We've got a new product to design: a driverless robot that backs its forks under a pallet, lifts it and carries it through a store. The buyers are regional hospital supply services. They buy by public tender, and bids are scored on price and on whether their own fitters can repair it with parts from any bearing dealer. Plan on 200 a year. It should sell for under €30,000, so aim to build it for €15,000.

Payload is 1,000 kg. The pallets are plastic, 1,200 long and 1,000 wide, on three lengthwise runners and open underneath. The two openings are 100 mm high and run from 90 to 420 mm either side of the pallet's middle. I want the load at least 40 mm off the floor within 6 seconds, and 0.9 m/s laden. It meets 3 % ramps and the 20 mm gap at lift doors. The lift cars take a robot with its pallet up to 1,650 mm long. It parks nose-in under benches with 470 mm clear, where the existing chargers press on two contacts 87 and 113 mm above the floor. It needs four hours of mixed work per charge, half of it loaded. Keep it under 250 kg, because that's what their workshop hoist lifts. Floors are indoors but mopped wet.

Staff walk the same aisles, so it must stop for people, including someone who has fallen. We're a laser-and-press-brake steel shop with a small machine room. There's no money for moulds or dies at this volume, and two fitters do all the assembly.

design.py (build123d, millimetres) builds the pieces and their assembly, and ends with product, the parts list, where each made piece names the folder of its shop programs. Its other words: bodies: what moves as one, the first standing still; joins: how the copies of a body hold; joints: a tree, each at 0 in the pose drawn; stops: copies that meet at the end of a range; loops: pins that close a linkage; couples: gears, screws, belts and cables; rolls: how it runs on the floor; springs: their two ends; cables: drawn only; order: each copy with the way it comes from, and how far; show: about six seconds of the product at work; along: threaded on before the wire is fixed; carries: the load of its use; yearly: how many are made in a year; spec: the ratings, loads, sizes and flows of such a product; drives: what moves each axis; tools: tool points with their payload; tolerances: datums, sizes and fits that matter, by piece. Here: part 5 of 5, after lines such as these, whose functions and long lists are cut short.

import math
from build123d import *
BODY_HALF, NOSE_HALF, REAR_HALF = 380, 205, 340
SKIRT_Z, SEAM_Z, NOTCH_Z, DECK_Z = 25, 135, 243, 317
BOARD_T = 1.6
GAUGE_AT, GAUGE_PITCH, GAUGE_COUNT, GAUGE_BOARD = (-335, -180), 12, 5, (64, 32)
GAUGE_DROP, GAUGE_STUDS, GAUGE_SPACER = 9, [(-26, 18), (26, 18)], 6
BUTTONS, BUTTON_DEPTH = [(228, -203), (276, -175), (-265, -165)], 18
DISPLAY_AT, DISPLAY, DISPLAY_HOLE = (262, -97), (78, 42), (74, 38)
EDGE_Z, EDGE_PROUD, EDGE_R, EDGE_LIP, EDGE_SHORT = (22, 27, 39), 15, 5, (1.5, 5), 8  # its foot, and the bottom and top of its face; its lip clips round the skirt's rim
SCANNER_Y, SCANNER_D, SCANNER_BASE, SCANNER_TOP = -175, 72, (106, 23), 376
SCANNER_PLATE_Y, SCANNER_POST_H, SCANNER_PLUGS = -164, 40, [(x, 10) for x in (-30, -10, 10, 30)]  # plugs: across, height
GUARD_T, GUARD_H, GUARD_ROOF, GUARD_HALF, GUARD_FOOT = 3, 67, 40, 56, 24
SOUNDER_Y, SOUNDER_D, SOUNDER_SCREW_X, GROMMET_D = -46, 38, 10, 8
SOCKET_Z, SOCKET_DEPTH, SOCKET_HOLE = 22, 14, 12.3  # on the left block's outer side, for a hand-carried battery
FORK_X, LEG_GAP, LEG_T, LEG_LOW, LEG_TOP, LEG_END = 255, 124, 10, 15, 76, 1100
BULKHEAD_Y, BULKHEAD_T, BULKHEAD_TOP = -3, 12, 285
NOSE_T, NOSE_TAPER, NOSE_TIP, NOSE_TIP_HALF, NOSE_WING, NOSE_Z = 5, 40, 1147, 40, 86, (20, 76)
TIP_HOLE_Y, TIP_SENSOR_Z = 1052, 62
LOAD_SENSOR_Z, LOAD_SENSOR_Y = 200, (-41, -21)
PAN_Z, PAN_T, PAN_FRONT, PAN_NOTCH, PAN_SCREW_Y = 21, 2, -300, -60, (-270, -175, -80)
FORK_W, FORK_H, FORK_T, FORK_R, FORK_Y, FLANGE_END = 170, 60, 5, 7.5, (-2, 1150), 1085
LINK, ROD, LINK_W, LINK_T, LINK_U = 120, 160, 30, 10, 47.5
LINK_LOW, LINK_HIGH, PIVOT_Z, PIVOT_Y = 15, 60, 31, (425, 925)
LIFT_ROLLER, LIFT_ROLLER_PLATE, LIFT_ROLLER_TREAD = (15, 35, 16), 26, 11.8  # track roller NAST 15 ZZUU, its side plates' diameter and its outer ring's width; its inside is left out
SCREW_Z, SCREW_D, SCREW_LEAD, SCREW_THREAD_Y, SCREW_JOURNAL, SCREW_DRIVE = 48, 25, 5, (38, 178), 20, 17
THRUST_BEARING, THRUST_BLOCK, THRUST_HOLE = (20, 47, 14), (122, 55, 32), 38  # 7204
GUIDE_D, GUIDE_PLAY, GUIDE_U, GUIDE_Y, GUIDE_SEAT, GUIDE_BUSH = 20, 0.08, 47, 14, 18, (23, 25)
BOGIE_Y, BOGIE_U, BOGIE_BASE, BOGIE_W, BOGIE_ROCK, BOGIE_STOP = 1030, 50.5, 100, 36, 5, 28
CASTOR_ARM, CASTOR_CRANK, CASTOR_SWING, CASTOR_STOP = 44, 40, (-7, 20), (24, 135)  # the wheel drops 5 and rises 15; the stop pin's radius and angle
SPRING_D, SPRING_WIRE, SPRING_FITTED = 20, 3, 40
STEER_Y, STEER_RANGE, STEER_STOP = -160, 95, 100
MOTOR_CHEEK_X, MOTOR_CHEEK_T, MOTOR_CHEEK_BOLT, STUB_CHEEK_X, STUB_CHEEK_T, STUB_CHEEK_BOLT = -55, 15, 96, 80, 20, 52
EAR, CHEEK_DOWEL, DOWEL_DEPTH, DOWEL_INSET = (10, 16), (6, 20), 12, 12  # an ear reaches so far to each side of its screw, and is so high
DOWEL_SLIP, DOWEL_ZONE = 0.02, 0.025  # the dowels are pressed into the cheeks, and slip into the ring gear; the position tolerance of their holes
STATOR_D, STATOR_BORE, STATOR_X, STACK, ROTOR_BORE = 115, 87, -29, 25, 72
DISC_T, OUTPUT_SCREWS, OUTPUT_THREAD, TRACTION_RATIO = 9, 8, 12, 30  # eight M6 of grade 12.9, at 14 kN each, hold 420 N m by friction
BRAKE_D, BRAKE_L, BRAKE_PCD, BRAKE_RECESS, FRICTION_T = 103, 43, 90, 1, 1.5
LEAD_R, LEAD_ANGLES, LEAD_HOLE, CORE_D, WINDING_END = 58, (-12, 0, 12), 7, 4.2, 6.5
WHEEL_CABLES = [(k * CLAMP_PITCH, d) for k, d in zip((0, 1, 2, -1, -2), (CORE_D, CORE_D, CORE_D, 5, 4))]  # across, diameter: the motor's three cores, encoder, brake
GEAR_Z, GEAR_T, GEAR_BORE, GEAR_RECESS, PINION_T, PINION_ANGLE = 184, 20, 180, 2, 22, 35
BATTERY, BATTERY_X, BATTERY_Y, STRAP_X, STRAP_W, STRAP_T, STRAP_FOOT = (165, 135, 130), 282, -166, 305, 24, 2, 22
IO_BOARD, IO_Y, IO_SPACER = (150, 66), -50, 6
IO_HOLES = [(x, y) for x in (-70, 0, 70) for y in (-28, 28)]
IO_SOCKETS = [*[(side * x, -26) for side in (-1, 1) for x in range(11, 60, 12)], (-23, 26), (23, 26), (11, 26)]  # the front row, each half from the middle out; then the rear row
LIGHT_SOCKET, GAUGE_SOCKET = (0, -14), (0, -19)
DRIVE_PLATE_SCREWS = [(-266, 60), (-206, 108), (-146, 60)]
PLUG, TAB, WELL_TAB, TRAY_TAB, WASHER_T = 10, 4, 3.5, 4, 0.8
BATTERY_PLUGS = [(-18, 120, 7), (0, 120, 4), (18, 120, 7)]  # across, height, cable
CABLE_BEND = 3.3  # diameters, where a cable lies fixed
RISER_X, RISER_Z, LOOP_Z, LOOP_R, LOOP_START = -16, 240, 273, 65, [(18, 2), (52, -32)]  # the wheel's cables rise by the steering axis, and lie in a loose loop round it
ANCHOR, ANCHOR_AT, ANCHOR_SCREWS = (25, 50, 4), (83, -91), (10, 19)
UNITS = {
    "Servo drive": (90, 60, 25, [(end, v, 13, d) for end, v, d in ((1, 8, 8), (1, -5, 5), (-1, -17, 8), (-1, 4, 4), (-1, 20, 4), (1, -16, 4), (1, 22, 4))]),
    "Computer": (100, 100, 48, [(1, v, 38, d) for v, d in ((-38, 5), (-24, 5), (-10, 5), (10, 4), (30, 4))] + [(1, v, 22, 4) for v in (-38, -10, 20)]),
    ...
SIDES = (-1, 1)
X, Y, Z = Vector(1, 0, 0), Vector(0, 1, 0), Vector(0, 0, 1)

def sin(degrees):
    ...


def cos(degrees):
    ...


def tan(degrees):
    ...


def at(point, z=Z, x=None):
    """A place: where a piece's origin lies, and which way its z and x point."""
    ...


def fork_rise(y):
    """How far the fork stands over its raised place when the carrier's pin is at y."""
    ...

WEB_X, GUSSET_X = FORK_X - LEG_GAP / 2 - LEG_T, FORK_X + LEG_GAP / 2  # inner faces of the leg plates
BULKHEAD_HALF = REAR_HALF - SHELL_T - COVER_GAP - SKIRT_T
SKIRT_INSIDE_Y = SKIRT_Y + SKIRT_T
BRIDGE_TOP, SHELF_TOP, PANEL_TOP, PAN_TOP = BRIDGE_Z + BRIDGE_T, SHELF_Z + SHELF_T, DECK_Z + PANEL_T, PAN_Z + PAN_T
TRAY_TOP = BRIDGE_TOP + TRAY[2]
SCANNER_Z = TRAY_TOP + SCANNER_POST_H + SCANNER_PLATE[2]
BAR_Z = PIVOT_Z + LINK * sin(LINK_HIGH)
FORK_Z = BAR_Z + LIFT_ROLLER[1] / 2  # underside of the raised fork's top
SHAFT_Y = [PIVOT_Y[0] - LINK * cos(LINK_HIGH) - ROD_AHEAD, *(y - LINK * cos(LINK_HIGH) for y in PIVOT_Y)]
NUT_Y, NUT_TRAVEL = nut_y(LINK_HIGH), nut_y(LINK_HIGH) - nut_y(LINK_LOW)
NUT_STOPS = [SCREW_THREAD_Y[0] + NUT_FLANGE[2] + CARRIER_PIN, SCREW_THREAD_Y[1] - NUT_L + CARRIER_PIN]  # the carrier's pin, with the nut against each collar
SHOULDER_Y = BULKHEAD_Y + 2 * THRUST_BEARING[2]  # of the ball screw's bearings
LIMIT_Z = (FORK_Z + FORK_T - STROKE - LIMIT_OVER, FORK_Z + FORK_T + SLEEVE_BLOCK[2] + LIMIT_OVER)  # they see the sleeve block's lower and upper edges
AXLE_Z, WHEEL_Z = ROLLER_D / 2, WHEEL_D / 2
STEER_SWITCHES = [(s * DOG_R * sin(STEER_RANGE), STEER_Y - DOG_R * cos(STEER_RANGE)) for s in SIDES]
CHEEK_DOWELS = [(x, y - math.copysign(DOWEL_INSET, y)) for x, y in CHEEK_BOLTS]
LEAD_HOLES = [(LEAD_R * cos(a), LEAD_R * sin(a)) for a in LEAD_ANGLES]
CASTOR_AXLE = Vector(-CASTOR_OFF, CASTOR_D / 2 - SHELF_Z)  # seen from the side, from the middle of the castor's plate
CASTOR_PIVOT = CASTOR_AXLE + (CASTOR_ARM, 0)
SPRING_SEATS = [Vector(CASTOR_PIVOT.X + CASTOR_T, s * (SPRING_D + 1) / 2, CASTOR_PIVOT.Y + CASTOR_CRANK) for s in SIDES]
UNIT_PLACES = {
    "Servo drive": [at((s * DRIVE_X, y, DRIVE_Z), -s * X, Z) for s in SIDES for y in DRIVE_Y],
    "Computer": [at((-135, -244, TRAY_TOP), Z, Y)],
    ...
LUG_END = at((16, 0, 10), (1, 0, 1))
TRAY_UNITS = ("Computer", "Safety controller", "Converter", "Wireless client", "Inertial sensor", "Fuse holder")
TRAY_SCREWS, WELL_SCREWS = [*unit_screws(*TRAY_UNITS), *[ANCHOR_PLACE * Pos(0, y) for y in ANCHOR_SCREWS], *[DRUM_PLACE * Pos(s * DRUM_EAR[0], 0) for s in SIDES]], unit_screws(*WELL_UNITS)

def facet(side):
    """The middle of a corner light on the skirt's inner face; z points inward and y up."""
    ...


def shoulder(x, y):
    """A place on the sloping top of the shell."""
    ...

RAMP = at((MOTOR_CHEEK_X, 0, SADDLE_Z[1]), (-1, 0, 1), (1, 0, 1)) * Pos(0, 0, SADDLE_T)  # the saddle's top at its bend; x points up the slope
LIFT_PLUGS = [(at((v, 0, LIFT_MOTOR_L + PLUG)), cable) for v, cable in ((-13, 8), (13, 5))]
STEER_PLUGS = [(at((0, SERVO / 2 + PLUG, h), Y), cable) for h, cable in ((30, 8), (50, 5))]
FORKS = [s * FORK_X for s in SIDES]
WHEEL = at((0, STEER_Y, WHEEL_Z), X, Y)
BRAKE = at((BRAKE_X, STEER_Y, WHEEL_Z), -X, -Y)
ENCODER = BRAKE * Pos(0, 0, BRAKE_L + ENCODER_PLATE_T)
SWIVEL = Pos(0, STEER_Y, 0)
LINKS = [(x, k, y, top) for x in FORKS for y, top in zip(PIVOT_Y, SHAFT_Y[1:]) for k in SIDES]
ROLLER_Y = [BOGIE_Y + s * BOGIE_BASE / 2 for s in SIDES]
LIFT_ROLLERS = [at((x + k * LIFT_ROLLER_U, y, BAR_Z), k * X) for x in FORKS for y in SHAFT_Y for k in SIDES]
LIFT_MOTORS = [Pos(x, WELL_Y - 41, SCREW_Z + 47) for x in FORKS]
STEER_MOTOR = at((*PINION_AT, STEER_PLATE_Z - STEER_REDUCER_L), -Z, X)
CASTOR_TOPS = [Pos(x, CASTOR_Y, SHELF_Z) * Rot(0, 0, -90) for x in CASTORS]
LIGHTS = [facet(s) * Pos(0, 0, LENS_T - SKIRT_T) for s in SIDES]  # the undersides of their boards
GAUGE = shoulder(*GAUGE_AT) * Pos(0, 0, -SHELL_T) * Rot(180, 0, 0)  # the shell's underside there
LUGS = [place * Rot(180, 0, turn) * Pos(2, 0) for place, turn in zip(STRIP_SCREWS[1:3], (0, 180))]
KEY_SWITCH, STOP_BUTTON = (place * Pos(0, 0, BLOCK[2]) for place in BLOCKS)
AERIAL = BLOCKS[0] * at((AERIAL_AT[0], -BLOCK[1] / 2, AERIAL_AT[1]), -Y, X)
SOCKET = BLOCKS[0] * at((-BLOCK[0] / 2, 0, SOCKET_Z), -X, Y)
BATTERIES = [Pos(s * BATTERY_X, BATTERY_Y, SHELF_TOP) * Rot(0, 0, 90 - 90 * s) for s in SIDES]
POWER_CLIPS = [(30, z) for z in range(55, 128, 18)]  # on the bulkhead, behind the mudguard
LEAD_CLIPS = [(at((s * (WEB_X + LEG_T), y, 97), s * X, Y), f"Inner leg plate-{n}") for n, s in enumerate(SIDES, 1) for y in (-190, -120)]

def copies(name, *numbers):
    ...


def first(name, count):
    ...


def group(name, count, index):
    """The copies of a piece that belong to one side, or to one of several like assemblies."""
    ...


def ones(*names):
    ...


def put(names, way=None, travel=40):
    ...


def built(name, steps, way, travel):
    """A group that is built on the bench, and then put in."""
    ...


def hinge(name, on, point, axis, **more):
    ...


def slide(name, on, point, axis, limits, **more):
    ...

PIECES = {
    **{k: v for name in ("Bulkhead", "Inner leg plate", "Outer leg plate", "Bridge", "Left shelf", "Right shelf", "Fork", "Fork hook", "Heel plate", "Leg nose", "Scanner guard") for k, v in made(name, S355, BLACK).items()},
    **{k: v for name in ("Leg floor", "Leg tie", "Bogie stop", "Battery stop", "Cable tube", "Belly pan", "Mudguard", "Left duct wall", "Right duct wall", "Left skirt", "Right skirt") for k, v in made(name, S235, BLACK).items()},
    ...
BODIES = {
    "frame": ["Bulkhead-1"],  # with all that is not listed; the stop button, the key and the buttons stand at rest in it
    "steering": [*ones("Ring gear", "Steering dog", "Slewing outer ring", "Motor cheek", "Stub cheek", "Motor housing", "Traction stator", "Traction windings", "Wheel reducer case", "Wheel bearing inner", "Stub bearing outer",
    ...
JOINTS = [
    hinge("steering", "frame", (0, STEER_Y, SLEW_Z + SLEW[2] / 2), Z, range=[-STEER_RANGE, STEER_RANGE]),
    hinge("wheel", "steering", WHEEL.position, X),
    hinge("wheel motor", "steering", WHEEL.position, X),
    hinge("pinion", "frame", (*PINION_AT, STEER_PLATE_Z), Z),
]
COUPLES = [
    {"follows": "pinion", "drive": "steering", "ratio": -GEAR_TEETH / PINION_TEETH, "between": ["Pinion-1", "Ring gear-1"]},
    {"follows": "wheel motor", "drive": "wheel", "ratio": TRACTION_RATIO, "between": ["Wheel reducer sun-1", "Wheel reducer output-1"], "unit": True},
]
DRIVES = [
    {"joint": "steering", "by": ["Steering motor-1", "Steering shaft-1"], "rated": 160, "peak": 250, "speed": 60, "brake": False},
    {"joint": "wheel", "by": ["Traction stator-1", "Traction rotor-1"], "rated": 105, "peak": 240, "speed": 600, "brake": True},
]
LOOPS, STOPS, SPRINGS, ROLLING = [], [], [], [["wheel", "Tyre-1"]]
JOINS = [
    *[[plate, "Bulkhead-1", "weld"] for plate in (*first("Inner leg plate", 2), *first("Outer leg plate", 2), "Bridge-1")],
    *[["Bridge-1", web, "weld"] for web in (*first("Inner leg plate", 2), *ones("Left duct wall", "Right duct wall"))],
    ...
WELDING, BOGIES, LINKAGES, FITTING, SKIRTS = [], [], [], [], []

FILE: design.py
for i, (side, s, x) in enumerate(zip(("left", "right"), SIDES, FORKS)):
    n = i + 1
    two, three, four, six = (lambda name, count=count: group(name, count, i) for count in (2, 3, 4, 6))
    legs, shelf = [f"Inner leg plate-{n}", f"Outer leg plate-{n}"], f"{side.capitalize()} shelf-1"
    skirt, edge, inward = f"{side.capitalize()} skirt-1", f"{side.capitalize()} contact edge-1", Plane(facet(s)).z_dir
    JOINS += [[piece, leg, "weld"] for piece in (shelf, f"Leg floor-{n}", f"Leg tie-{n}", f"Bogie stop-{n}", f"Leg nose-{n}") for leg in legs]
    JOINS += [[f"Cable tube-{n}", legs[0], "solder"], *[[piece, f"Fork-{n}", "weld"] for piece in (*four("Fork hook"), f"Heel plate-{n}")], [edge, skirt, "glue"], *[[lamp, f"Light board-{n}", "solder"] for lamp in six("Blue lamp")]]
    JOINS += [*[[stop, shelf, "weld"] for stop in two("Battery stop")], [f"Battery pad-{n}", f"Battery strap-{n}", "glue"], *[[stud, skirt, "weld"] for stud in two("Light stud")]]
    WELDING += [put(f"Leg floor-{n}", -Z), put(f"Leg tie-{n}", -Z), put(f"Bogie stop-{n}", Z), put(f"Leg nose-{n}", Y), put(shelf, Z, 160), put(two("Battery stop"), s * X, 12), put(f"Cable tube-{n}", -s * X)]

    # The lift: the screw drives the carrier, whose rods raise the bars on their links; the fork rides on the bars' rollers.
    BODIES[f"{side} fork"] = [f"Fork-{n}", *four("Fork hook"), f"Heel plate-{n}", f"Sleeve block-{n}", *four("Sleeve screw"), *two("Sleeve dowel"), *two("Guide bush")]
    BODIES[f"{side} screw"] = [f"Ball screw-{n}", f"Lock nut-{n}", f"Lower collar-{n}", f"Upper collar-{n}", f"Collar nut-{n}", f"Lift output-{n}", *two("Thrust bearing inner")]
    BODIES[f"{side} lift"] = [f"Nut carrier-{n}", f"Ball nut-{n}", *six("Nut screw"), *two("Trunnion"), *two("Trunnion circlip")]
    BODIES[f"{side} bars"] = [*two("Support bar"), *three("Lifting shaft"), *six("Lift roller inner"), *six("Shaft circlip")]
    JOINTS += [slide(f"{side} lift", "frame", (x, NUT_Y, SCREW_Z), Y, [y - NUT_Y for y in NUT_STOPS]), hinge(f"{side} screw", "frame", (x, SHOULDER_Y - THRUST_BEARING[2], SCREW_Z), Y),
               slide(f"{side} fork", "frame", (x, GUIDE_Y, FORK_Z + FORK_T + GUIDE_BUSH[1] / 2), Z, [fork_rise(y) for y in NUT_STOPS])]
    STOPS += [{"joint": f"{side} lift", "at": y - NUT_Y, "between": [f"Ball nut-{n}", f"{end} collar-{n}"]} for y, end in zip(NUT_STOPS, ("Lower", "Upper"))]
    JOINS += [[pin, f"Sleeve block-{n}", "press"] for pin in two("Sleeve dowel")]
    COUPLES.append({"follows": f"{side} screw", "drive": f"{side} lift", "ratio": -360 / SCREW_LEAD, "between": [f"Ball screw-{n}", f"Ball nut-{n}"], "unit": True})
    DRIVES.append({"joint": f"{side} lift", "by": [f"Lift motor-{n}", f"Lift output-{n}"], "rated": 16000, "peak": 19000, "speed": 16.7, "brake": True})
    for j, (_, k, y, top) in enumerate(LINKS[4 * i : 4 * i + 4]):
        name, u, m = f"{side} link {j + 1}", x + k * (LINK_U + LINK_T / 2), 4 * i + j + 1
        BODIES[name] = [f"Lift link-{m}", f"Link foot bush-{m}", f"Link head bush-{m}"]
        JOINS += [[bush, f"Lift link-{m}", "press"] for bush in BODIES[name][1:]]
        JOINTS.append(hinge(name, "frame", (u, y, PIVOT_Z), X))
        if j == 0:
            JOINTS.append(hinge(f"{side} bars", name, (u, top, BAR_Z), X))
        else:
            LOOPS.append({"between": [name, f"{side} bars"], "at": [u, top, BAR_Z], "axis": list(X)})
    for j, k in enumerate(SIDES):
        name, u, m = f"{side} rod {j + 1}", x + k * (LINK_U + LINK_T / 2), 2 * i + j + 1
        BODIES[name] = [f"Push rod-{m}", f"Rod foot bush-{m}", f"Rod head bush-{m}"]
        JOINS += [[bush, f"Push rod-{m}", "press"] for bush in BODIES[name][1:]]
        JOINS += [[f"Trunnion-{m}", f"Nut carrier-{n}", "press"], [f"Guide bush-{m}", f"Sleeve block-{n}", "press"]]
        JOINS += [[f"Support bar-{m}", shaft, "press"] for shaft in three("Lifting shaft")]
        JOINTS.append(hinge(name, f"{side} lift", (u, NUT_Y, SCREW_Z), X))
        LOOPS.append({"between": [name, f"{side} bars"], "at": [u, SHAFT_Y[0], BAR_Z], "axis": list(X)})
    LOOPS.append({"between": [f"{side} fork", f"{side} bars"], "type": "slot", "at": [x, SHAFT_Y[2], BAR_Z], "axis": list(X), "along": list(Y)})
    for j, place in enumerate(LIFT_ROLLERS[6 * i : 6 * i + 6]):
        name, m = f"{side} lift roller {j + 1}", 6 * i + j + 1
        BODIES[name] = [f"Lift roller outer-{m}"]
        JOINTS.append(hinge(name, f"{side} bars", (place * Pos(0, 0, LIFT_ROLLER[2] / 2)).position, X))

    screw_steps = [put(f"Thrust block-{n}"), *[put([f"Thrust bearing inner-{m}", f"Thrust bearing outer-{m}"], -Y) for m in (2 * n, 2 * n - 1)],
                   *built(f"{side} ball screw", [put([f"Ball screw-{n}", f"Ball nut-{n}"]), put(f"Upper collar-{n}", Y, 25), put(f"Collar nut-{n}", Y, 15), put(f"Lower collar-{n}", -Y, 100), put(f"Nut carrier-{n}", Y, 80),
                                                 put(six("Nut screw"), -Y, 25), *[put(t, k * X, 25) for t, k in zip(two("Trunnion"), SIDES)]], Y, 110),
                   put(f"Lock nut-{n}", -Y, 60)]
    linkage_steps = [put(three("Lifting shaft"))]
    for j, k in enumerate(SIDES):
        linkage_steps += [put([f"Lift roller {part}-{m}" for part in ("inner", "outer")], k * X) for m in range(6 * i + j + 1, 6 * i + 7, 2)]
        linkage_steps.append(put(two("Support bar")[j], k * X))
        for m in (4 * i + j + 1, 4 * i + j + 3):
            linkage_steps += built(f"link {m}", [put(f"Lift link-{m}"), put(f"Link foot bush-{m}", k * X, 15), put(f"Link head bush-{m}", -k * X, 15)], k * X, 20)
        linkage_steps.append(put(group("Shaft circlip", 3, 2 * i + j)[1:], k * X, 10))
    linkage_steps += built(f"{side} screw set", screw_steps, -Y, 60)
    for m, k in zip((2 * n - 1, 2 * n), SIDES):
        linkage_steps += built(f"rod {m}", [put(f"Push rod-{m}"), put([f"Rod foot bush-{m}", f"Rod head bush-{m}"], -k * X, 15)], k * X, 20)
        linkage_steps.append(put([group("Shaft circlip", 3, m - 1)[0], f"Trunnion circlip-{m}"], k * X, 10))
    LINKAGES += [put(f"Slide plate-{n}", Z, 70), put(two("Slide screw"), Z, 70), {"group": f"{side} linkage", "steps": linkage_steps}, {"put": [f"@{side} linkage"], "path": [[0, 0, 2.7], [0, 60, 0], [0, 0, 120]]},
                 put(three("Pivot pin")[:2], X, 170), *[put(group("Pin circlip", 3, 2 * i + j)[:2], k * X, 10) for j, k in enumerate(SIDES)],
                 {"put": [f"Lift reducer-{n}", f"Lift motor-{n}", f"Lift output-{n}"], "path": [[0, -35, 0], [0, 0, 270]]}, put(four("Lift reducer screw"), -Y),
                 {"group": f"{side} fork", "steps": [put(f"Fork-{n}"), put(four("Fork hook"), -Z, 60), put(f"Heel plate-{n}", Z),
                                                    *built(f"{side} sleeve", [put(f"Sleeve block-{n}"), put(two("Guide bush"), -Z, 30), put(two("Sleeve dowel"), -Z, 30)], Z, 20), put(four("Sleeve screw"), -Z, 20)]},
                 {"put": [f"@{side} fork"], "path": [[0, 90, 0], [0, 0, 100]]},
                 put(two("Guide shaft"), Z, 160), put(f"Guide cap-{n}", Z), put(two("Cap screw"), -Y, 30)]

    # The bogie and its two load rollers
    BODIES[f"{side} bogie"] = [*two("Bogie plate"), *two("Bogie bush"), *two("Roller axle"), *four("Axle pin"), *four("Roller spacer"), *two("Distance tube"), *four("Roller bearing inner")]
    JOINTS.append(hinge(f"{side} bogie", "frame", (x, BOGIE_Y, AXLE_Z), X, range=[-BOGIE_ROCK, BOGIE_ROCK], holds_by="load"))  # the floor under its two rollers sets it
    STOPS += [{"joint": f"{side} bogie", "at": k * BOGIE_ROCK, "between": [two("Bogie plate")[0], f"Bogie stop-{n}"]} for k in SIDES]
    bogie_steps = []
    for j, (y, k) in enumerate(zip(ROLLER_Y, SIDES)):
        name, m = f"{side} roller {j + 1}", 2 * i + j + 1
        BODIES[name] = [f"Roller hub-{m}", f"Roller tread-{m}", *group("Roller bearing outer", 2, m - 1)]
        JOINS += [[outer, f"Roller hub-{m}", "press"] for outer in BODIES[name][2:]]
        JOINS += [[f"Bogie bush-{m}", f"Bogie plate-{m}", "press"], *[[pin, piece, "press"] for pin, plate in zip(group("Axle pin", 2, m - 1), two("Bogie plate")) for piece in (plate, f"Roller axle-{m}")]]
        JOINTS.append(hinge(name, f"{side} bogie", (x, y, AXLE_Z), X))
        ROLLING.append([name, f"Roller tread-{m}"])
        ends = list(zip((2 * m - 1, 2 * m), SIDES))
        bearings = [put([f"Roller bearing inner-{b}", f"Roller bearing outer-{b}"], e * X, 50) for b, e in ends]
        bogie_steps += built(name, [put(BODIES[name][:2]), bearings[0], put(f"Roller axle-{m}", X, 130), put(f"Distance tube-{m}", X, 80), bearings[1],
                                    *[put(f"Roller spacer-{b}", e * X) for b, e in ends]], X, 30)
    plates = two("Bogie plate")
    BOGIES += [*built(f"{side} bogie", [put(plates[0]), *bogie_steps, put(plates[1], X, 20), put(four("Axle pin"), Z), *[put(bush, k * X, 15) for bush, k in zip(two("Bogie bush"), SIDES)]], -Z, 70),
               put(three("Pivot pin")[2], X, 170), *[put(group("Pin circlip", 3, 2 * i + j)[2], k * X, 10) for j, k in enumerate(SIDES)]]

    # The sprung castor
    top, (swivel, arm, wheel) = CASTOR_TOPS[i], (f"{side} castor {part}" for part in ("swivel", "spring", "wheel"))
    BODIES[swivel], BODIES[arm], BODIES[wheel] = [f"Castor fork-{n}", *two("Castor spring")], [f"Castor arm-{n}"], [f"Castor wheel-{n}"]
    JOINTS += [hinge(swivel, "frame", top.position, Z), hinge(arm, swivel, (top * Pos(CASTOR_PIVOT.X, 0, CASTOR_PIVOT.Y)).position, X, range=list(CASTOR_SWING)),
               hinge(wheel, arm, (top * Pos(CASTOR_AXLE.X, 0, CASTOR_AXLE.Y)).position, X)]
    STOPS += [{"joint": arm, "at": angle, "between": [f"Castor arm-{n}", f"Castor fork-{n}"]} for angle in CASTOR_SWING]
    SPRINGS += [{"copy": copy, "from": [arm, list((top * Pos(seat)).position)], "to": [swivel, list((top * Pos(seat + X * SPRING_FITTED)).position)]} for copy, seat in zip(two("Castor spring"), SPRING_SEATS)]
    ROLLING.append([wheel, f"Castor wheel-{n}"])
    FITTING += [put([*[f"Castor {part}-{n}" for part in ("plate", "fork", "arm", "wheel")], *two("Castor spring")], -Z, 130), put(four("Castor screw"), -Z, 20), put(f"Battery-{n}", Z, 140),
                *built(f"{side} strap", [put(f"Battery strap-{n}"), put(f"Battery pad-{n}", -Z, 140)], Z, 140), put(two("Strap screw"), Z, 15)]

    # Half of the skirt, with its contact edge, its light and its load sensor
    SKIRTS += [*built(f"{side} skirt", [put(skirt), put(two("Light stud"), inward, 15), put(edge, -Z, 15), put(f"Light lens-{n}", inward, 20),
                                        *built(f"{side} light", [put(f"Light board-{n}"), put(six("Blue lamp"), -inward, 10)], inward, 20), put(two("Light nut"), inward, 10),
                                        put(f"Load sensor-{n}", -s * X, 15), put(two("Sensor screw"), s * X, 10)], s * X, 400), put(two("Skirt screw"), s * X, 15)]

ROTOR_STEPS = [put("Motor shaft-1"), put("Key-3", Y, 10), put("Rotor hub-1", -X, 90), put("Traction rotor-1", -X, 90), *[put([f"Motor bearing inner-{m}", f"Motor bearing outer-{m}"], k * X, 75) for m, k in zip((1, 2), SIDES)], put(first("Key", 2), Y, 10)]
WHEEL_STEPS = [
    put("Motor housing-1"), put(ones("Traction stator", "Traction windings"), -X, 60), put("Wave washer-1", -X, 70), *built("rotor", ROTOR_STEPS, -X, 100),
    *built("motor cheek", [put("Motor cheek-1"), put(group("Cheek dowel", 2, 0), Z, 20)], -X, 80), put(first("Housing screw", 6), -X),
    put(first("Lead bush", 3), -X, 20), put("Cable saddle-1", -X, 50), put(first("Saddle screw", 2), -X, 12), put("Cable clamp-1", Plane(RAMP).z_dir, 20), put(first("Clamp screw", 2), Plane(RAMP).z_dir, 20),
    put(ones("Wheel reducer case", "Wheel reducer sun", "Wheel reducer output"), X, 40), put(first("Reducer screw", 6), X, 45),
    *built("rim", [put("Wheel rim-1"), put(ones("Wheel bearing inner", "Wheel bearing outer"), -X, 40), put(ones("Tyre band", "Tyre"), -X, 80)], X, 110),
    *built("disc", [put("Wheel disc-1"), put(ones("Stub bearing inner", "Stub bearing outer"), X, 25), put("Stub circlip-1", X, 10)], X, 40), put(first("Rim screw", 6), X, 25), put(first("Flange screw", OUTPUT_SCREWS), X, 45),
    *built("stub cheek", [put("Stub cheek-1"), put(group("Cheek dowel", 2, 1), Z, 20)], X, 25),
    put(ones("Friction plate", "Brake body", "Brake disc"), -X, 70), put("Brake ring-1", -X, 60), put("Brake circlip-1", -X, 40), put("Encoder plate-1", -X, 20), put(first("Brake screw", 3), -X, 60), put(ones("Encoder case", "Encoder hub"), -X, 20), put(first("Encoder screw", 2), -X, 10),
    put("Ring gear-1", Z, 60), put(first("Cheek screw", 4), -Z), put("Steering dog-1", Z, 20), put(ones("Slewing outer ring", "Slewing inner ring"), Z), put(first("Gear screw", 8), Z, 45), put("Slew hub-1", Z, 20),
]
STEERING_STEPS = [put(ones("Steering reducer", "Steering motor", "Steering shaft")), put("Steering plate-1", Z), put(first("Steering motor screw", 4), Z, 25), put("Pinion-1", Z, 30), put("Pinion washer-1", Z, 10), put("Pinion screw-1", Z, 15)]
TRAY_STEPS = [put("Tray-1"), put(ones(*TRAY_UNITS, "Cable drum"), Z), *built("anchor", [put("Cable anchor-1"), put("Cable clamp-2", -Y, 15), put(group("Clamp screw", 2, 1), -Y, 15)], Z, 50), put(first("Tray screw", len(TRAY_SCREWS)), Z, 12),
              put(first("Board spacer", len(IO_HOLES)), Z, 10), put("IO board-1", Z, 10), put(first("Board screw", len(IO_HOLES)), Z, 15)]
UNDER = Plane(GAUGE).z_dir
SHELL_STEPS = [
    put("Shell wall-1"), put("Shell top-1", Z, 20), put("Shell back-1", Y, 20), put(first("Shell washer", 2), Y, 10), put(first("Gauge stud", 2), UNDER, 15), put(first("Deck nut", 6), -Z, 10), put(first("Gauge spacer", 2), UNDER, 15),
    *built("gauge", [put("Gauge board-1"), put(first("Green lamp", GAUGE_COUNT), -UNDER, 10)], UNDER, 20), put(first("Gauge nut", 2), UNDER, 10), put("Display-1", Plane(shoulder(*DISPLAY_AT)).z_dir, 20),
    *[step for m, p in enumerate(BUTTONS, 1) for step in (put(f"Button-{m}", Plane(shoulder(*p)).z_dir, 25), put(f"Button nut-{m}", -Plane(shoulder(*p)).z_dir, 20))],
]
DECK_STEPS = [
    put("Deck panel-1"), put(first("Guard nut", 4), -Z, 10), put("Grommet-1", Z, 10), *built("guard", [put("Scanner guard-1"), put("Sounder-1", Z, 10), put(first("Sounder screw", 2), -Z, 12)], Z, 10), put(first("Guard screw", 4), Z, 10),
    *built("key block", [put("Key block-1"), put("Aerial-1", -Y, 15), put("Aerial nut-1", Y, 8), put(ones("Key switch", "Switch key"), Z, 45), put("Switch nut-1", -Z, 80), put("Release socket-1", -X, 20), put("Socket nut-1", X, 14)], Z, 20),
    *built("stop block", [put("Stop block-1"), put(ones("Stop button body", "Stop button head"), Z, 50), put("Switch nut-2", -Z, 80)], Z, 20), put(first("Block screw", 4), -Z, 15),
]
ORDER = [
    put("Bulkhead-1"), put([*first("Inner leg plate", 2), *first("Outer leg plate", 2)], -Z, 240), *built("bridge", [put("Bridge-1"), put(ones("Left duct wall", "Right duct wall"), -Z, 20)], Z, 120), *WELDING,
    put([*first("Edge trim", 2), "Notch trim-1"], Z, 20), *[put(f"Window trim-{n}", s * X, 20) for n, s in enumerate(SIDES, 1)],
    put(first("Power clip", len(POWER_CLIPS)), -Y, 30), *[put(f"Lead clip-{n}", Plane(place).z_dir, 15) for n, (place, _) in enumerate(LEAD_CLIPS, 1)], put("Distribution block-1", Z, 50), put(copies("Well screw", 13, 14), -Y, 40),
    put(first("Steering stop", 2), Z),
    {"group": "wheel unit", "steps": WHEEL_STEPS}, {"put": ["@wheel unit"], "path": [[0, 0, -14], [0, -330, 0]]}, put(first("Bridge screw", 8), Z),
    *built("left drives", [put("Left drive plate-1"), put([*copies("Servo drive", 1, 2), *ones("Precharge unit", "Brake chopper")], X), put([*group("Well screw", 4, 0), *copies("Well screw", 15, 16, 17, 18)], X)], -Y, 300),
    *built("right drives", [put("Right drive plate-1"), put(copies("Servo drive", 3, 4), -X), put(group("Well screw", 4, 1), -X)], -Y, 200),
    *[put(group("Drive plate screw", len(DRIVE_PLATE_SCREWS), i), s * X, 20) for i, s in enumerate(SIDES)],
    *built("front plate", [put("Front plate-1"), put(first("Contactor", 2), Y, 30), put(group("Well screw", 4, 2), Y, 15)], -Y, 70), put(first("Front screw", 4), -Y, 20),
    *built("steering drive", STEERING_STEPS, -Z, 210), put("Mesh shim-1", -Z, 150), put("Mesh screw-1", Y, 30),
    put(first("Steering plate washer", 2), X, 10), put(first("Steering plate screw", 2), X, 30),
    put(first("Steering switch", 2), Z), put(first("Lift switch", 4), -Y, 20), put(first("Tip sensor", 2), -Y, 15), *LINKAGES, *BOGIES,
    *built("tray", TRAY_STEPS, Z, 50), *FITTING, put(first("Scanner post", 4), Z, 20),
    *built("scanner", [put(ones("Scanner base", "Scanner window", "Scanner cap")), put("Scanner plate-1", -Z, 10), put(first("Scanner screw", 4), -Z, 15)], Z, 30), put(first("Scanner plate screw", 4), Z, 15),
    *built("charging block", [put("Charging block-1"), put(first("Strip sleeve", 4), Y, 15), put(first("Charging strip", 2), -Y, 10), put(first("Strip screw", 4), -Y, 25), put([*first("Cable lug", 2), *first("Strip washer", 2)], Y, 10), put(first("Strip nut", 4), Y, 10)], -Y, 20),
    *built("belly pan", [put("Belly pan-1"), put("Mudguard-1", Z, 20)], -Z, 160), put(first("Pan screw", 2 * len(PAN_SCREW_Y)), -Z, 15),
    *SKIRTS, put("Charging plate-1", -Y, 15), put(first("Nose screw", 4), -Y, 35),
    *built("shell", SHELL_STEPS, Z, 260), put(first("Shell screw", 2), -Y, 15), put(first("Back screw", 3), Y, 15), *built("deck", DECK_STEPS, Z, 70), put(first("Deck screw", 6), Z, 10),
]


def plug(name, copy, number, aside=0):
    """The mouth of a plug on an electrical unit; its z points along the cable. Leads that share a plug lie aside of its middle."""
    length, _, _, plugs = UNITS[name]
    end, across, high, _ = plugs[number]
    return UNIT_PLACES[name][copy - 1] * at((end * (length / 2 + PLUG), across + aside, high), end * X)


def battery_plug(copy, number):
    return BATTERIES[copy - 1] * at((-BATTERY[0] / 2 - 4, *BATTERY_PLUGS[number][:2]), -X)


def io_socket(number):
    x, y = IO_SOCKETS[number - 1]
    return Pos(x, IO_Y + y, TRAY_TOP + IO_SPACER + BOARD_T)


def laid(body, d, points):
    """A cable's way along straight runs, with its bend radius at each corner."""
    through, radius = [(points[0], (points[1] - points[0]).normalized())], CABLE_BEND * d
    for before, corner, after in zip(points, points[1:], points[2:]):
        into, out = (corner - before).normalized(), (after - corner).normalized()
        half = into.get_angle(out) / 2
        if half < 2:
            through.append((corner, (into + out).normalized()))
        else:
            crown = corner + (out - into).normalized() * radius * (1 / cos(half) - 1)
            through += [(corner - into * radius * tan(half), into), *[(crown, (into + out).normalized())] * (half > 25), (corner + out * radius * tan(half), out)]
    through.append((points[-1], (points[-1] - points[-2]).normalized()))
    return [passing(body, point, way) for point, way in through]


def passing(body, point, way):
    return [body, [round(v, 2) for v in point], [round(v, 4) for v in way]]


def out_of(place, run):
    return [place.position, (place * Pos(0, 0, run)).position]


def cable(d, finish, start, first_run, corners, last_run, end):
    """A fixed cable that runs straight out of both plugs and round its corners."""
    return {"d": d, "finish": finish, "through": laid("frame", d, [*out_of(start, first_run), *map(Vector, corners), *out_of(end, last_run)[::-1]])}


def anchored(number):
    """Where one of the wheel's cables leaves the clamp on the tray."""
    across, d = WHEEL_CABLES[number]
    return at((ANCHOR_AT[0], ANCHOR_AT[1] - d / 2, LOOP_Z + across), X)


def wheel_cable(number, finish, start, first_run, corners, lead, *fixed):
    """It joins the saddle's slope so far under its bend, rises through the slew hub, and lies in its loop in the drum as far as the anchor; from there it is fixed."""
    across, d = WHEEL_CABLES[number]
    slope = (SWIVEL * RAMP * Pos(-lead, across, d / 2)).position
    riser = slope + Vector(1, 0, 1) * (RISER_X - slope.X)
    centre = Vector(0, STEER_Y, LOOP_Z + across)
    loop = [(centre + LOOP_START[0] + Y * across, X), (centre + LOOP_START[1], -Y), *[(centre + Vector(cos(a), sin(a)) * LOOP_R, Vector(sin(a), -cos(a))) for a in range(270, 45, -45)]]
    turning = laid("steering", d, [*out_of(start, first_run), *map(Vector, corners), slope, riser, Vector(riser.X, riser.Y, RISER_Z)])
    return {"d": d, "finish": finish, "through": [*turning, *[passing("frame", *p) for p in loop], *cable(d, finish, anchored(number), *fixed)["through"]]}


RED, DARK, ORANGE, GREEN, GREY, BLUE = (f"{colour} plastic" for colour in ("#c0281e", "#202024", "#e0701c", "#2f8f46", "#8c8f94", "#2a5fc0"))
TRACTION_LEADS = [WHEEL * at((x, y, STATOR_X - WINDING_END - 3), -Z) for x, y in LEAD_HOLES]
ENCODER_LEAD, BRAKE_LEAD = ENCODER * Rot(0, 0, 50) * at((20, 0, 6), X), BRAKE * Rot(0, 0, 55) * at((BRAKE_D / 2, 0, 24), X)
STEER_LEADS = [STEER_MOTOR * place for place, _ in STEER_PLUGS]
LIFT_LEADS = [[motor * place for place, _ in LIFT_PLUGS] for motor in LIFT_MOTORS]
SCANNER_LEADS = [at((x, SCANNER_Y + SCANNER_BASE[0] / 2 + PLUG, SCANNER_Z + z), Y) for x, z in SCANNER_PLUGS]
EDGE_LEADS = [at((x, SKIRT_INSIDE_Y + EDGE_LIP[0], SKIRT_Z + 2), Y) for x in (-20, 20, WEB_X + LEG_T + 5)]
LIFT_SWITCH_LEADS = [at((s * (FORK_X + GUIDE_U), BULKHEAD_Y - 31.5, z), -Y) for s in SIDES for z in LIMIT_Z]
STEER_SWITCH_LEADS = [Pos(x, y, GEAR_Z + 71) for x, y in STEER_SWITCHES]
TIP_LEADS = [at((x, NOSE_TIP - 23, TIP_SENSOR_Z), -Y) for x in FORKS]
LOAD_LEADS = [at((s * (BULKHEAD_HALF - 5.5), sum(LOAD_SENSOR_Y) / 2 - 15.5, LOAD_SENSOR_Z), -Y) for s in SIDES]
LIGHT_LEADS = [place * Pos(*LIGHT_SOCKET, BOARD_T) for place in LIGHTS]

BUTTON_LEADS = [shoulder(*p) * at((0, 0, -BUTTON_DEPTH), -Z) for p in BUTTONS]
GAUGE_LEAD, DISPLAY_LEAD = GAUGE * Pos(*GAUGE_SOCKET, GAUGE_SPACER + BOARD_T), shoulder(*DISPLAY_AT) * at((0, 0, -16), -Z)
STOP_LEAD, KEY_LEAD, AERIAL_LEAD = STOP_BUTTON * at((0, 0, -44), -Z), KEY_SWITCH * at((0, 0, -36), -Z), AERIAL * at((0, 0, -9), -Z)
SOUNDER_LEAD = at((0, SOUNDER_Y, PANEL_TOP + GUARD_H), -Z)
SOCKET_LEAD = SOCKET * at((0, 0, -SOCKET_DEPTH), -Z)

# Cables
# 51.2 V, 50 A: the two packs in series, 63 A fuse, main contactor (1), fused distribution block, four servo drives (30 A, peak 70 A) and the brake chopper.
# The block stands behind the converter, so all fuses lie under the deck panel. All on this bus is rated 80 V. A pack's plug 0 is its minus, and plug 2 its plus.
# These single cores are 10 mm2. Drive 4 and the chopper have two cores of 6 mm2 each on 40 A ways; the other drives have 2 x 1.5 mm2 on 15 A ways.
# The precharge unit, on a 10 A fuse, fills the drives' capacitors before the main contactor closes.
# The chopper takes the braking energy if the packs are full or the contactor is open: 2.4 kW at 60 V, against the 1.9 kW and 0.5 kJ that a laden stop at peak torque returns.
# Charging, 58 V, 30 A: the plus strip, charging contactor (2), 40 A fuse, packs; the minus strip goes to the block. The drives stay dead on the charger, and the strips dead off it.
# 24 V, 8 A: the converter, started by the key switch, and fed from the packs (10 A fuse), from the plus strip, so that flat packs can be woken, or from the release socket, whose two cores go on in the key's cable. It has a 3 A output each
# for the computer, the safety controller, the scanner and the IO board. 5 V, 0.3 A: on the IO board.
# Drive 4: traction motor (25 A, peak 60 A) on three cores of 4 mm2, its encoder and its brake. Drive 3: steering motor (10 A, limited to 16 A).
# Drives 2 and 1: left and right lift motors with brakes, limited to 10 A, each with its two limit switches. The forks move only while the robot stands.
# Safety controller: stop button on two channels, the scanner's OSSD outputs, both contact edges in series, both tip sensors, both contactors with their mirror contacts, the precharge relay,
# and the bus, which brings CAN, safe torque off and 24 V for logic and brakes to each drive in turn. A stop brakes by the motor, then takes the torque off and opens the main contactor.
# It also reads the sine and cosine tracks of the wheel's and the steering's safety encoders, which drives 4 and 3 pass through, and both steering switches. From these it selects the scanner's field:
# ahead, left turn, right turn or docking. It trips over 1.1 m/s nose first, over 0.3 m/s forks first, and over the creep speed of 0.05 m/s with the short docking field.
# Button 1, held with the torque off, lifts the traction brake, so that the robot can be pushed.
# IO board: lights, gauge, display, sounder, buttons 2 and 3, two load sensors. There is no fan.
# At the steering gear's height fixed cables run only in the two ducts; they cross the well on the tray, or low down outside the mudguard.
CABLES = [
    wheel_cable(0, ORANGE, TRACTION_LEADS[0], 43.5, [(-82, -103, 150)], 33, 14, [(118, -123, 269), (151, -154, 253), (165, -159, 248), (171, -156, 228), (178, -165, 201)], 7, plug("Servo drive", 4, 0, -4.4)),  # traction motor, phase U
    wheel_cable(1, ORANGE, TRACTION_LEADS[1], 38, [(-76.5, -103, 150)], 25, 11, [(137, -118, 276), (155, -156, 244), (171, -159, 210)], 3, plug("Servo drive", 4, 0, 0)),  # traction motor, phase V
    wheel_cable(2, ORANGE, TRACTION_LEADS[2], 32.5, [(-71, -103, 150)], 17.5, 35, [(150, -125, 284), (170, -125, 264), (170, -153, 236), (154, -153, 220), (154, -153, 200)], 7, plug("Servo drive", 4, 0, 4.4)),  # traction motor, phase W
    wheel_cable(3, GREEN, ENCODER_LEAD, 22, [(-110, -180, 156)], 44, 13, [(131, -125, 266), (165, -139, 239)], 6, plug("Servo drive", 4, 1)),  # traction encoder
    wheel_cable(4, DARK, BRAKE_LEAD, 26, [], 20, 35, [(162, -137, 262), (162, -161, 238), (178, -161, 222), (178, -181, 202)], 7, plug("Servo drive", 4, 5)),  # traction brake
    cable(7, RED, battery_plug(1, 2), 113, [], 30, plug("Fuse holder", 1, 0)),  # plus of the packs
    cable(7, RED, battery_plug(1, 0), 10, [(-145, -128, 292), (-105, -109, 308), (-33, -59, 300), (84, -97, 305)], 8, battery_plug(2, 2)),  # pack to pack
    cable(7, DARK, plug("Distribution block", 1, 11), 23, [(-172, -132, 219), (-154, -132, 258), (-108, -122, 278), (-37, -69, 287), (45, -75, 297), (105, -92, 308)], 13, battery_plug(2, 0)),  # minus of the packs
    cable(7, RED, plug("Fuse holder", 1, 1), 5, [(-89, -299, 263), (-204, -304, 254), (-198, -279, 214), (-165, -261, 202)], 8, plug("Contactor", 1, 0)),  # main fuse to main contactor
    cable(7, RED, plug("Contactor", 1, 1), 21, [(-132, -224, 41), (-140, -91, 130)], 23, plug("Distribution block", 1, 10)),  # main contactor to distribution
    cable(7, RED, LUGS[0] * LUG_END, 96, [(132, -212, 28)], 40, plug("Contactor", 2, 1)),  # charging plus
    cable(7, RED, plug("Contactor", 2, 0), 10, [(145, -264, 166), (163, -272, 192), (213, -286, 230), (193, -303, 252), (91, -298, 261)], 6, plug("Fuse holder", 1, 2)),  # charging contactor to its fuse
    cable(7, DARK, LUGS[1] * LUG_END, 7, [(-121, -208, 127), (-136, -88, 141), (-142, -64, 186)], 9, plug("Distribution block", 1, 9)),  # charging minus
    cable(4, RED, plug("Fuse holder", 1, 4), 18, [(-90, -176, 264), (-128, -138, 253), (-152, -143, 255), (-162, -118, 213), (-175, -51, 179)], 8, plug("Precharge unit", 1, 0)),  # precharge, from its fuse
    cable(4, RED, plug("Precharge unit", 1, 1), 4, [], 11, plug("Distribution block", 1, 5)),  # precharge, past the main contactor
    cable(5.5, RED, plug("Distribution block", 1, 4), 7, [(-168, -33, 219)], 10, plug("Brake chopper", 1, 0)),  # plus of the brake chopper
    cable(5.5, DARK, plug("Distribution block", 1, 3), 11, [(-149, -39, 224), (-166, -68, 198)], 11, plug("Brake chopper", 1, 1)),  # minus of the brake chopper
    cable(6.5, DARK, plug("Distribution block", 1, 8), 8, [(-141, -96, 148), (-151, -197, 50)], 24, plug("Servo drive", 1, 2)),  # supply of drive 1
    cable(6.5, DARK, plug("Distribution block", 1, 7), 21, [(-141, -125, 43)], 16, plug("Servo drive", 2, 2)),  # supply of drive 2
    cable(6.5, DARK, plug("Distribution block", 1, 6), 5, [(-83, -27, 139), (-49, -37, 139), (36, -28, 126), (89, -69, 124), (113, -97, 127), (157, -232, 50)], 25, plug("Servo drive", 3, 2)),  # supply of drive 3
    cable(5.5, RED, plug("Distribution block", 1, 0), 5, [(-74, -19, 151), (-1, -27, 82), (44, -30, 69), (98, -80, 36)], 22, plug("Servo drive", 4, 2, -3)),  # plus of drive 4
    cable(5.5, DARK, plug("Distribution block", 1, 1), 7, [(-73, -24, 143), (-36, -30, 123), (39, -29, 107), (100, -80, 42)], 18, plug("Servo drive", 4, 2, 3)),  # minus of drive 4
    cable(8, ORANGE, STEER_LEADS[0], 31, [(156, -125, 166), (149, -160, 197), (184, -176, 223)], 20, plug("Servo drive", 3, 0)),  # steering motor
    cable(5, GREEN, STEER_LEADS[1], 7, [(151, -203, 141), (150, -226, 200)], 15, plug("Servo drive", 3, 1)),  # steering encoder
    cable(8, ORANGE, LIFT_LEADS[0][0], 32, [(-189, -93, 272), (-165, -138, 247)], 20, plug("Servo drive", 2, 0)),  # left lift motor and brake
    cable(5, GREEN, LIFT_LEADS[0][1], 16, [(-204, -138, 278), (-169, -132, 241)], 26, plug("Servo drive", 2, 1)),  # left lift encoder
    cable(8, ORANGE, LIFT_LEADS[1][0], 24, [(-13, -64, 311), (-106, -149, 310), (-159, -147, 244), (-165, -194, 216)], 32, plug("Servo drive", 1, 0)),  # right lift motor and brake
    cable(5, GREEN, LIFT_LEADS[1][1], 15, [(232, -49, 276), (141, -59, 281), (59, -80, 271), (-41, -82, 271), (-119, -137, 265), (-154, -169, 251), (-154, -190, 211)], 13, plug("Servo drive", 1, 1)),  # right lift encoder
    cable(3, GREY, LIFT_SWITCH_LEADS[0], 12, [(-290, -48, 101), (-290, -48, 129), (-290, -96, 177), (-198, -96, 269), (-174, -120, 269), (-174, -152, 237), (-174, -152, 217)], 28, plug("Servo drive", 2, 5, 1.6)),  # left fork down
    cable(3, GREY, LIFT_SWITCH_LEADS[1], 12, [(-303, -67, 199), (-275, -95, 199), (-203, -95, 271), (-171, -127, 271), (-171, -147, 251), (-171, -147, 219)], 30, plug("Servo drive", 2, 5, -1.6)),  # left fork up
    cable(3, GREY, LIFT_SWITCH_LEADS[2], 11, [(297, -45, 96), (281, -24, 137), (231, -24, 201), (180, -65, 278), (-11, -82, 287), (-64, -97, 281), (-144, -163, 263), (-173, -195, 225)], 7, plug("Servo drive", 1, 5, 1.6)),  # right fork down
    cable(3, GREY, LIFT_SWITCH_LEADS[3], 8, [(297, -46, 193), (285, -34, 246), (152, -82, 285), (64, -85, 268), (-41, -80, 261), (-144, -169, 259), (-154, -179, 245), (-153, -207, 205)], 6, plug("Servo drive", 1, 5, -1.6)),  # right fork up
    cable(4, GREY, plug("Safety controller", 1, 12), 15, [(162, -174, 195), (150, -167, 171), (145, -140, 59)], 16, plug("Servo drive", 4, 3)),  # bus and safe torque off, to drive 4
    cable(4, GREY, plug("Servo drive", 4, 4), 4, [(166, -146, 27), (166, -206, 27)], 8, plug("Servo drive", 3, 3)),  # bus, drive 4 to 3
    cable(4, GREY, plug("Servo drive", 3, 4), 14, [(93, -270, 58), (-56, -297, 58)], 14, plug("Servo drive", 1, 4)),  # bus, drive 3 to 1
    cable(4, GREY, plug("Servo drive", 1, 3), 8, [(-166, -218, 31)], 7, plug("Servo drive", 2, 4)),  # bus, drive 1 to 2
    cable(4, GREY, plug("Safety controller", 1, 8), 12, [(155, -167, 247), (151, -210, 203), (158, -229, 176), (94, -282, 143), (-88, -287, 141)], 16, plug("Contactor", 1, 2)),  # main contactor's coil and mirror contact
    cable(4, GREY, plug("Safety controller", 1, 6), 10, [(166, -162, 243), (169, -189, 214), (148, -235, 166)], 5, plug("Contactor", 2, 2)),  # charging contactor's coil and mirror contact
    cable(4, GREY, plug("Safety controller", 1, 7), 8, [(55, -102, 308), (-38, -107, 313), (-129, -140, 276), (-155, -130, 245), (-155, -123, 225), (-147, -87, 193)], 7, plug("Precharge unit", 1, 2)),  # precharge relay
    cable(4, GREY, STOP_LEAD, 20, [(82, -76, 313), (158, -152, 313)], 7, plug("Safety controller", 1, 0)),  # stop button
    cable(4, GREY, SCANNER_LEADS[2], 12, [(28, -97, 300), (68, -131, 305)], 6, plug("Safety controller", 1, 11)),  # scanner's OSSD outputs
    cable(4, GREY, SCANNER_LEADS[3], 15, [(56, -93, 313), (84, -115, 291)], 4, plug("Safety controller", 1, 17)),  # scanner's field selection
    cable(4, GREEN, plug("Servo drive", 4, 6), 2, [(156, -152, 258)], 8, plug("Safety controller", 1, 9)),  # wheel's speed and direction, two channels
    cable(4, GREEN, plug("Servo drive", 3, 6), 6, [(162, -175, 246)], 16, plug("Safety controller", 1, 16)),  # steering angle, two channels
    *[cable(1.4, colour, Pos(0, 0, s) * EDGE_LEADS[0], 12, [], 12, Pos(0, 0, s) * EDGE_LEADS[1]) for s, colour in zip(SIDES, (RED, DARK))],  # left contact edge to right, both cores
    cable(3, GREY, EDGE_LEADS[2], 7, [(167, -279, 44), (145, -227, 94), (165, -188, 213), (147, -174, 262)], 11, plug("Safety controller", 1, 15)),  # contact edges
    cable(3, GREY, TIP_LEADS[0], 13, [(-198, 1113, 63), (-198, 1066, 64), (-180, 1036, 64), (-180, -30, 64), (64, -31, 96), (113, -89, 137), (150, -114, 148), (153, -162, 248)], 7, plug("Safety controller", 1, 14)),  # left tip sensor
    cable(3, GREY, TIP_LEADS[1], 13, [(198, 1113, 63), (198, 1066, 64), (180, 1036, 64), (180, -24, 64), (173, -163, 203), (159, -166, 247)], 6, plug("Safety controller", 1, 13)),  # right tip sensor
    cable(3, GREY, BUTTON_LEADS[0], 11, [(195, -172, 288)], 12, plug("Safety controller", 1, 1)),  # button 1: brake release
    cable(4, RED, plug("Fuse holder", 1, 3), 16, [(-72, -260, 302), (-148, -184, 302), (-148, -152, 270)], 23, plug("Converter", 1, 0)),  # converter plus
    cable(4, DARK, plug("Distribution block", 1, 2), 16, [(-167, -126, 223)], 14, plug("Converter", 1, 1)),  # converter minus
    cable(4, GREY, KEY_LEAD, 37, [(-117, -135, 290), (-128, -126, 277)], 7, plug("Converter", 1, 2)),  # key switch, and the release socket's two cores
    *[cable(1.4, colour, Pos(0, s) * SOCKET_LEAD, 2.5, [], 8.5, Pos(-5, s) * KEY_LEAD) for s, colour in zip(SIDES, (RED, DARK))],  # release socket to the key switch's through terminals
    cable(4, RED, plug("Contactor", 2, 3), 16, [(110, -271, 57), (-17, -289, 98), (-146, -231, 152), (-154, -179, 216), (-154, -161, 249)], 7, plug("Converter", 1, 3)),  # converter's second input, from the strips
    cable(4, DARK, plug("Converter", 1, 4), 20, [(-143, -130, 310), (-143, -162, 310)], 21, plug("Computer", 1, 4)),  # 24 V to the computer
    cable(4, DARK, plug("Converter", 1, 5), 11, [(-115, -133, 294), (-91, -140, 292), (-36, -109, 309), (63, -109, 309)], 7, plug("Safety controller", 1, 4)),  # 24 V to the safety controller
    cable(4, DARK, plug("Converter", 1, 6), 14, [(-112, -126, 288), (-60, -89, 303), (-30, -79, 303), (-20, -88, 310)], 5, SCANNER_LEADS[1]),  # 24 V to the scanner
    cable(4, DARK, plug("Converter", 1, 7), 14, [(-94, -126, 280), (-37, -75, 289)], 8, io_socket(1)),  # 24 V to the IO board
    cable(5, BLUE, SCANNER_LEADS[0], 11, [(-50, -91, 303), (-92, -130, 302)], 24, plug("Computer", 1, 0)),  # scanner Ethernet
    cable(5, BLUE, plug("Wireless client", 1, 0), 20, [(106, -122, 298), (78, -94, 298), (-62, -94, 298), (-110, -142, 298)], 30, plug("Computer", 1, 1)),  # wireless Ethernet
    cable(5, BLUE, plug("Safety controller", 1, 5), 14, [(62, -115, 303), (40, -92, 303), (-40, -89, 303), (-52, -89, 307), (-118, -147, 307)], 6, plug("Computer", 1, 2)),  # safety Ethernet
    cable(3, DARK, AERIAL_LEAD, 11, [(-68, -72, 314), (28, -64, 282), (77, -73, 269), (141, -111, 271)], 12, plug("Wireless client", 1, 1)),  # aerial
    cable(4, GREY, battery_plug(1, 1), 16, [(-180, -166, 300), (-156, -142, 300)], 40, plug("Computer", 1, 7)),  # left pack CAN
    cable(4, GREY, battery_plug(2, 1), 5, [(76, -114, 297), (-28, -103, 299), (-113, -168, 295)], 12, plug("Computer", 1, 6)),  # right pack CAN
    cable(4, GREY, plug("Inertial sensor", 1, 0), 17, [(92, -89, 279), (91, -80, 297), (-44, -63, 280)], 32, plug("Computer", 1, 5)),  # inertial sensor
    cable(4, GREY, plug("Computer", 1, 3), 7, [(-84, -118, 274), (-69, -94, 272)], 21, io_socket(2)),  # RS-485 to the IO board
    cable(3, GREY, STEER_SWITCH_LEADS[0], 6, [(-83, -151, 295), (-41, -115, 313), (78, -122, 313)], 16, plug("Safety controller", 1, 3)),  # left steering switch
    cable(3, GREY, STEER_SWITCH_LEADS[1], 6, [], 5, plug("Safety controller", 1, 2)),  # right steering switch
    cable(3, GREY, GAUGE_LEAD, 10, [(-128, -115, 281)], 10, io_socket(3)),  # gauge
    cable(3, GREY, LIGHT_LEADS[0], 9, [(-232, -246, 165), (-197, -233, 198), (-195, -186, 250), (-131, -139, 248), (-62, -87, 267)], 12, io_socket(4)),  # left light
    cable(3, GREY, LIGHT_LEADS[1], 8, [(274, -245, 105), (207, -224, 117), (195, -95, 128), (201, -86, 247), (176, -83, 279)], 19, io_socket(9)),  # right light
    cable(3, GREY, BUTTON_LEADS[1], 10, [(91, -84, 278), (45, -82, 277)], 16, io_socket(7)),  # button 2
    cable(3, GREY, BUTTON_LEADS[2], 22, [(-229, -132, 275), (-205, -132, 299), (-161, -88, 299), (-53, -88, 299), (-45, -80, 299), (-13, -80, 299)], 17, io_socket(6)),  # button 3
    cable(3, GREY, DISPLAY_LEAD, 14, [(231, -68, 283), (75, -68, 283), (67, -68, 291), (35, -68, 291)], 21, io_socket(8)),  # display
    cable(3, GREY, LOAD_LEADS[0], 12, [(-273, -48, 256), (-94, -47, 272)], 12, io_socket(11)),  # left load sensor
    cable(3, GREY, LOAD_LEADS[1], 16, [(246, -63, 284), (58, -63, 284)], 25, io_socket(12)),  # right load sensor
    *[cable(1.4, colour, Pos(s, 0) * SOUNDER_LEAD, 76, [(s, -28, 295)], 25, Pos(s, 0) * io_socket(13)) for s, colour in zip(SIDES, (RED, DARK))],  # sounder
]

# So that both dowels of a pair go in, the yoke's holes are placed closely, and each fork is reamed through its own sleeve block
DOWEL_HOLES = {
    "Ring gear": [(x, y, DOWEL_DEPTH / 2) for x, y in CHEEK_DOWELS],
    "Motor cheek": [(s * (MOTOR_CHEEK_BOLT - DOWEL_INSET), GEAR_Z - WHEEL_Z - DOWEL_DEPTH / 2, MOTOR_CHEEK_T / 2) for s in SIDES],
    "Stub cheek": [(s * (STUB_CHEEK_BOLT - DOWEL_INSET), GEAR_Z - WHEEL_Z - DOWEL_DEPTH / 2, STUB_CHEEK_T / 2) for s in SIDES],
}
TOLERANCES = {name: {"features": [{"at": list(point), "size": "H7", "position": DOWEL_ZONE} for point in points]} for name, points in DOWEL_HOLES.items()}
TOLERANCES["together"] = [["Fork", "Sleeve block"]]

product = {
    "name": "Pallet-moving mobile robot",
    "yearly": 200,
    "pieces": PIECES,
    "bodies": BODIES,
    "joins": JOINS,
    "joints": JOINTS,
    "stops": STOPS,
    "loops": LOOPS,
    "couples": COUPLES,
    "springs": SPRINGS,
    "drives": DRIVES,
    "rolls": {"along": [0, -1, 0], "wheels": ROLLING, "driven_by": "wheel"},
    "tools": [{"on": f"Fork-{i + 1}", "at": [x, 600, FORK_Z + FORK_T], "payload_kg": 500} for i, x in enumerate(FORKS)],
    "carries": [{"on": first("Fork", 2), "newtons": 9810}],
    "cables": CABLES,
    "tolerances": TOLERANCES,
    "order": ORDER,
    "show": [
        {"move": {"left lift": -NUT_TRAVEL, "right lift": -NUT_TRAVEL}, "seconds": 1.2},
        {"move": {"wheel": -300}, "seconds": 1.2},
        {"light": True, "seconds": 0.3},
        {"move": {"left lift": 0, "right lift": 0}, "seconds": 1.4},
        {"move": {"wheel": 0}, "seconds": 1.2},
        {"move": {"steering": 60}, "seconds": 0.6},
        {"move": {"steering": -60}, "seconds": 0.9},
        {"move": {"steering": 0}, "seconds": 0.5},
    ],
    "spec": {"size": [1472, 2 * BODY_HALF, 424], "grams": 220000, "volts": 51.2, "run_hours": 4,
             "work": [{"drive": f"{side} lift", "by": "motor", "out": f"{side} fork", "travel": 72, "newtons": 4905, "rated": 16000} for side in ("left", "right")]},
}
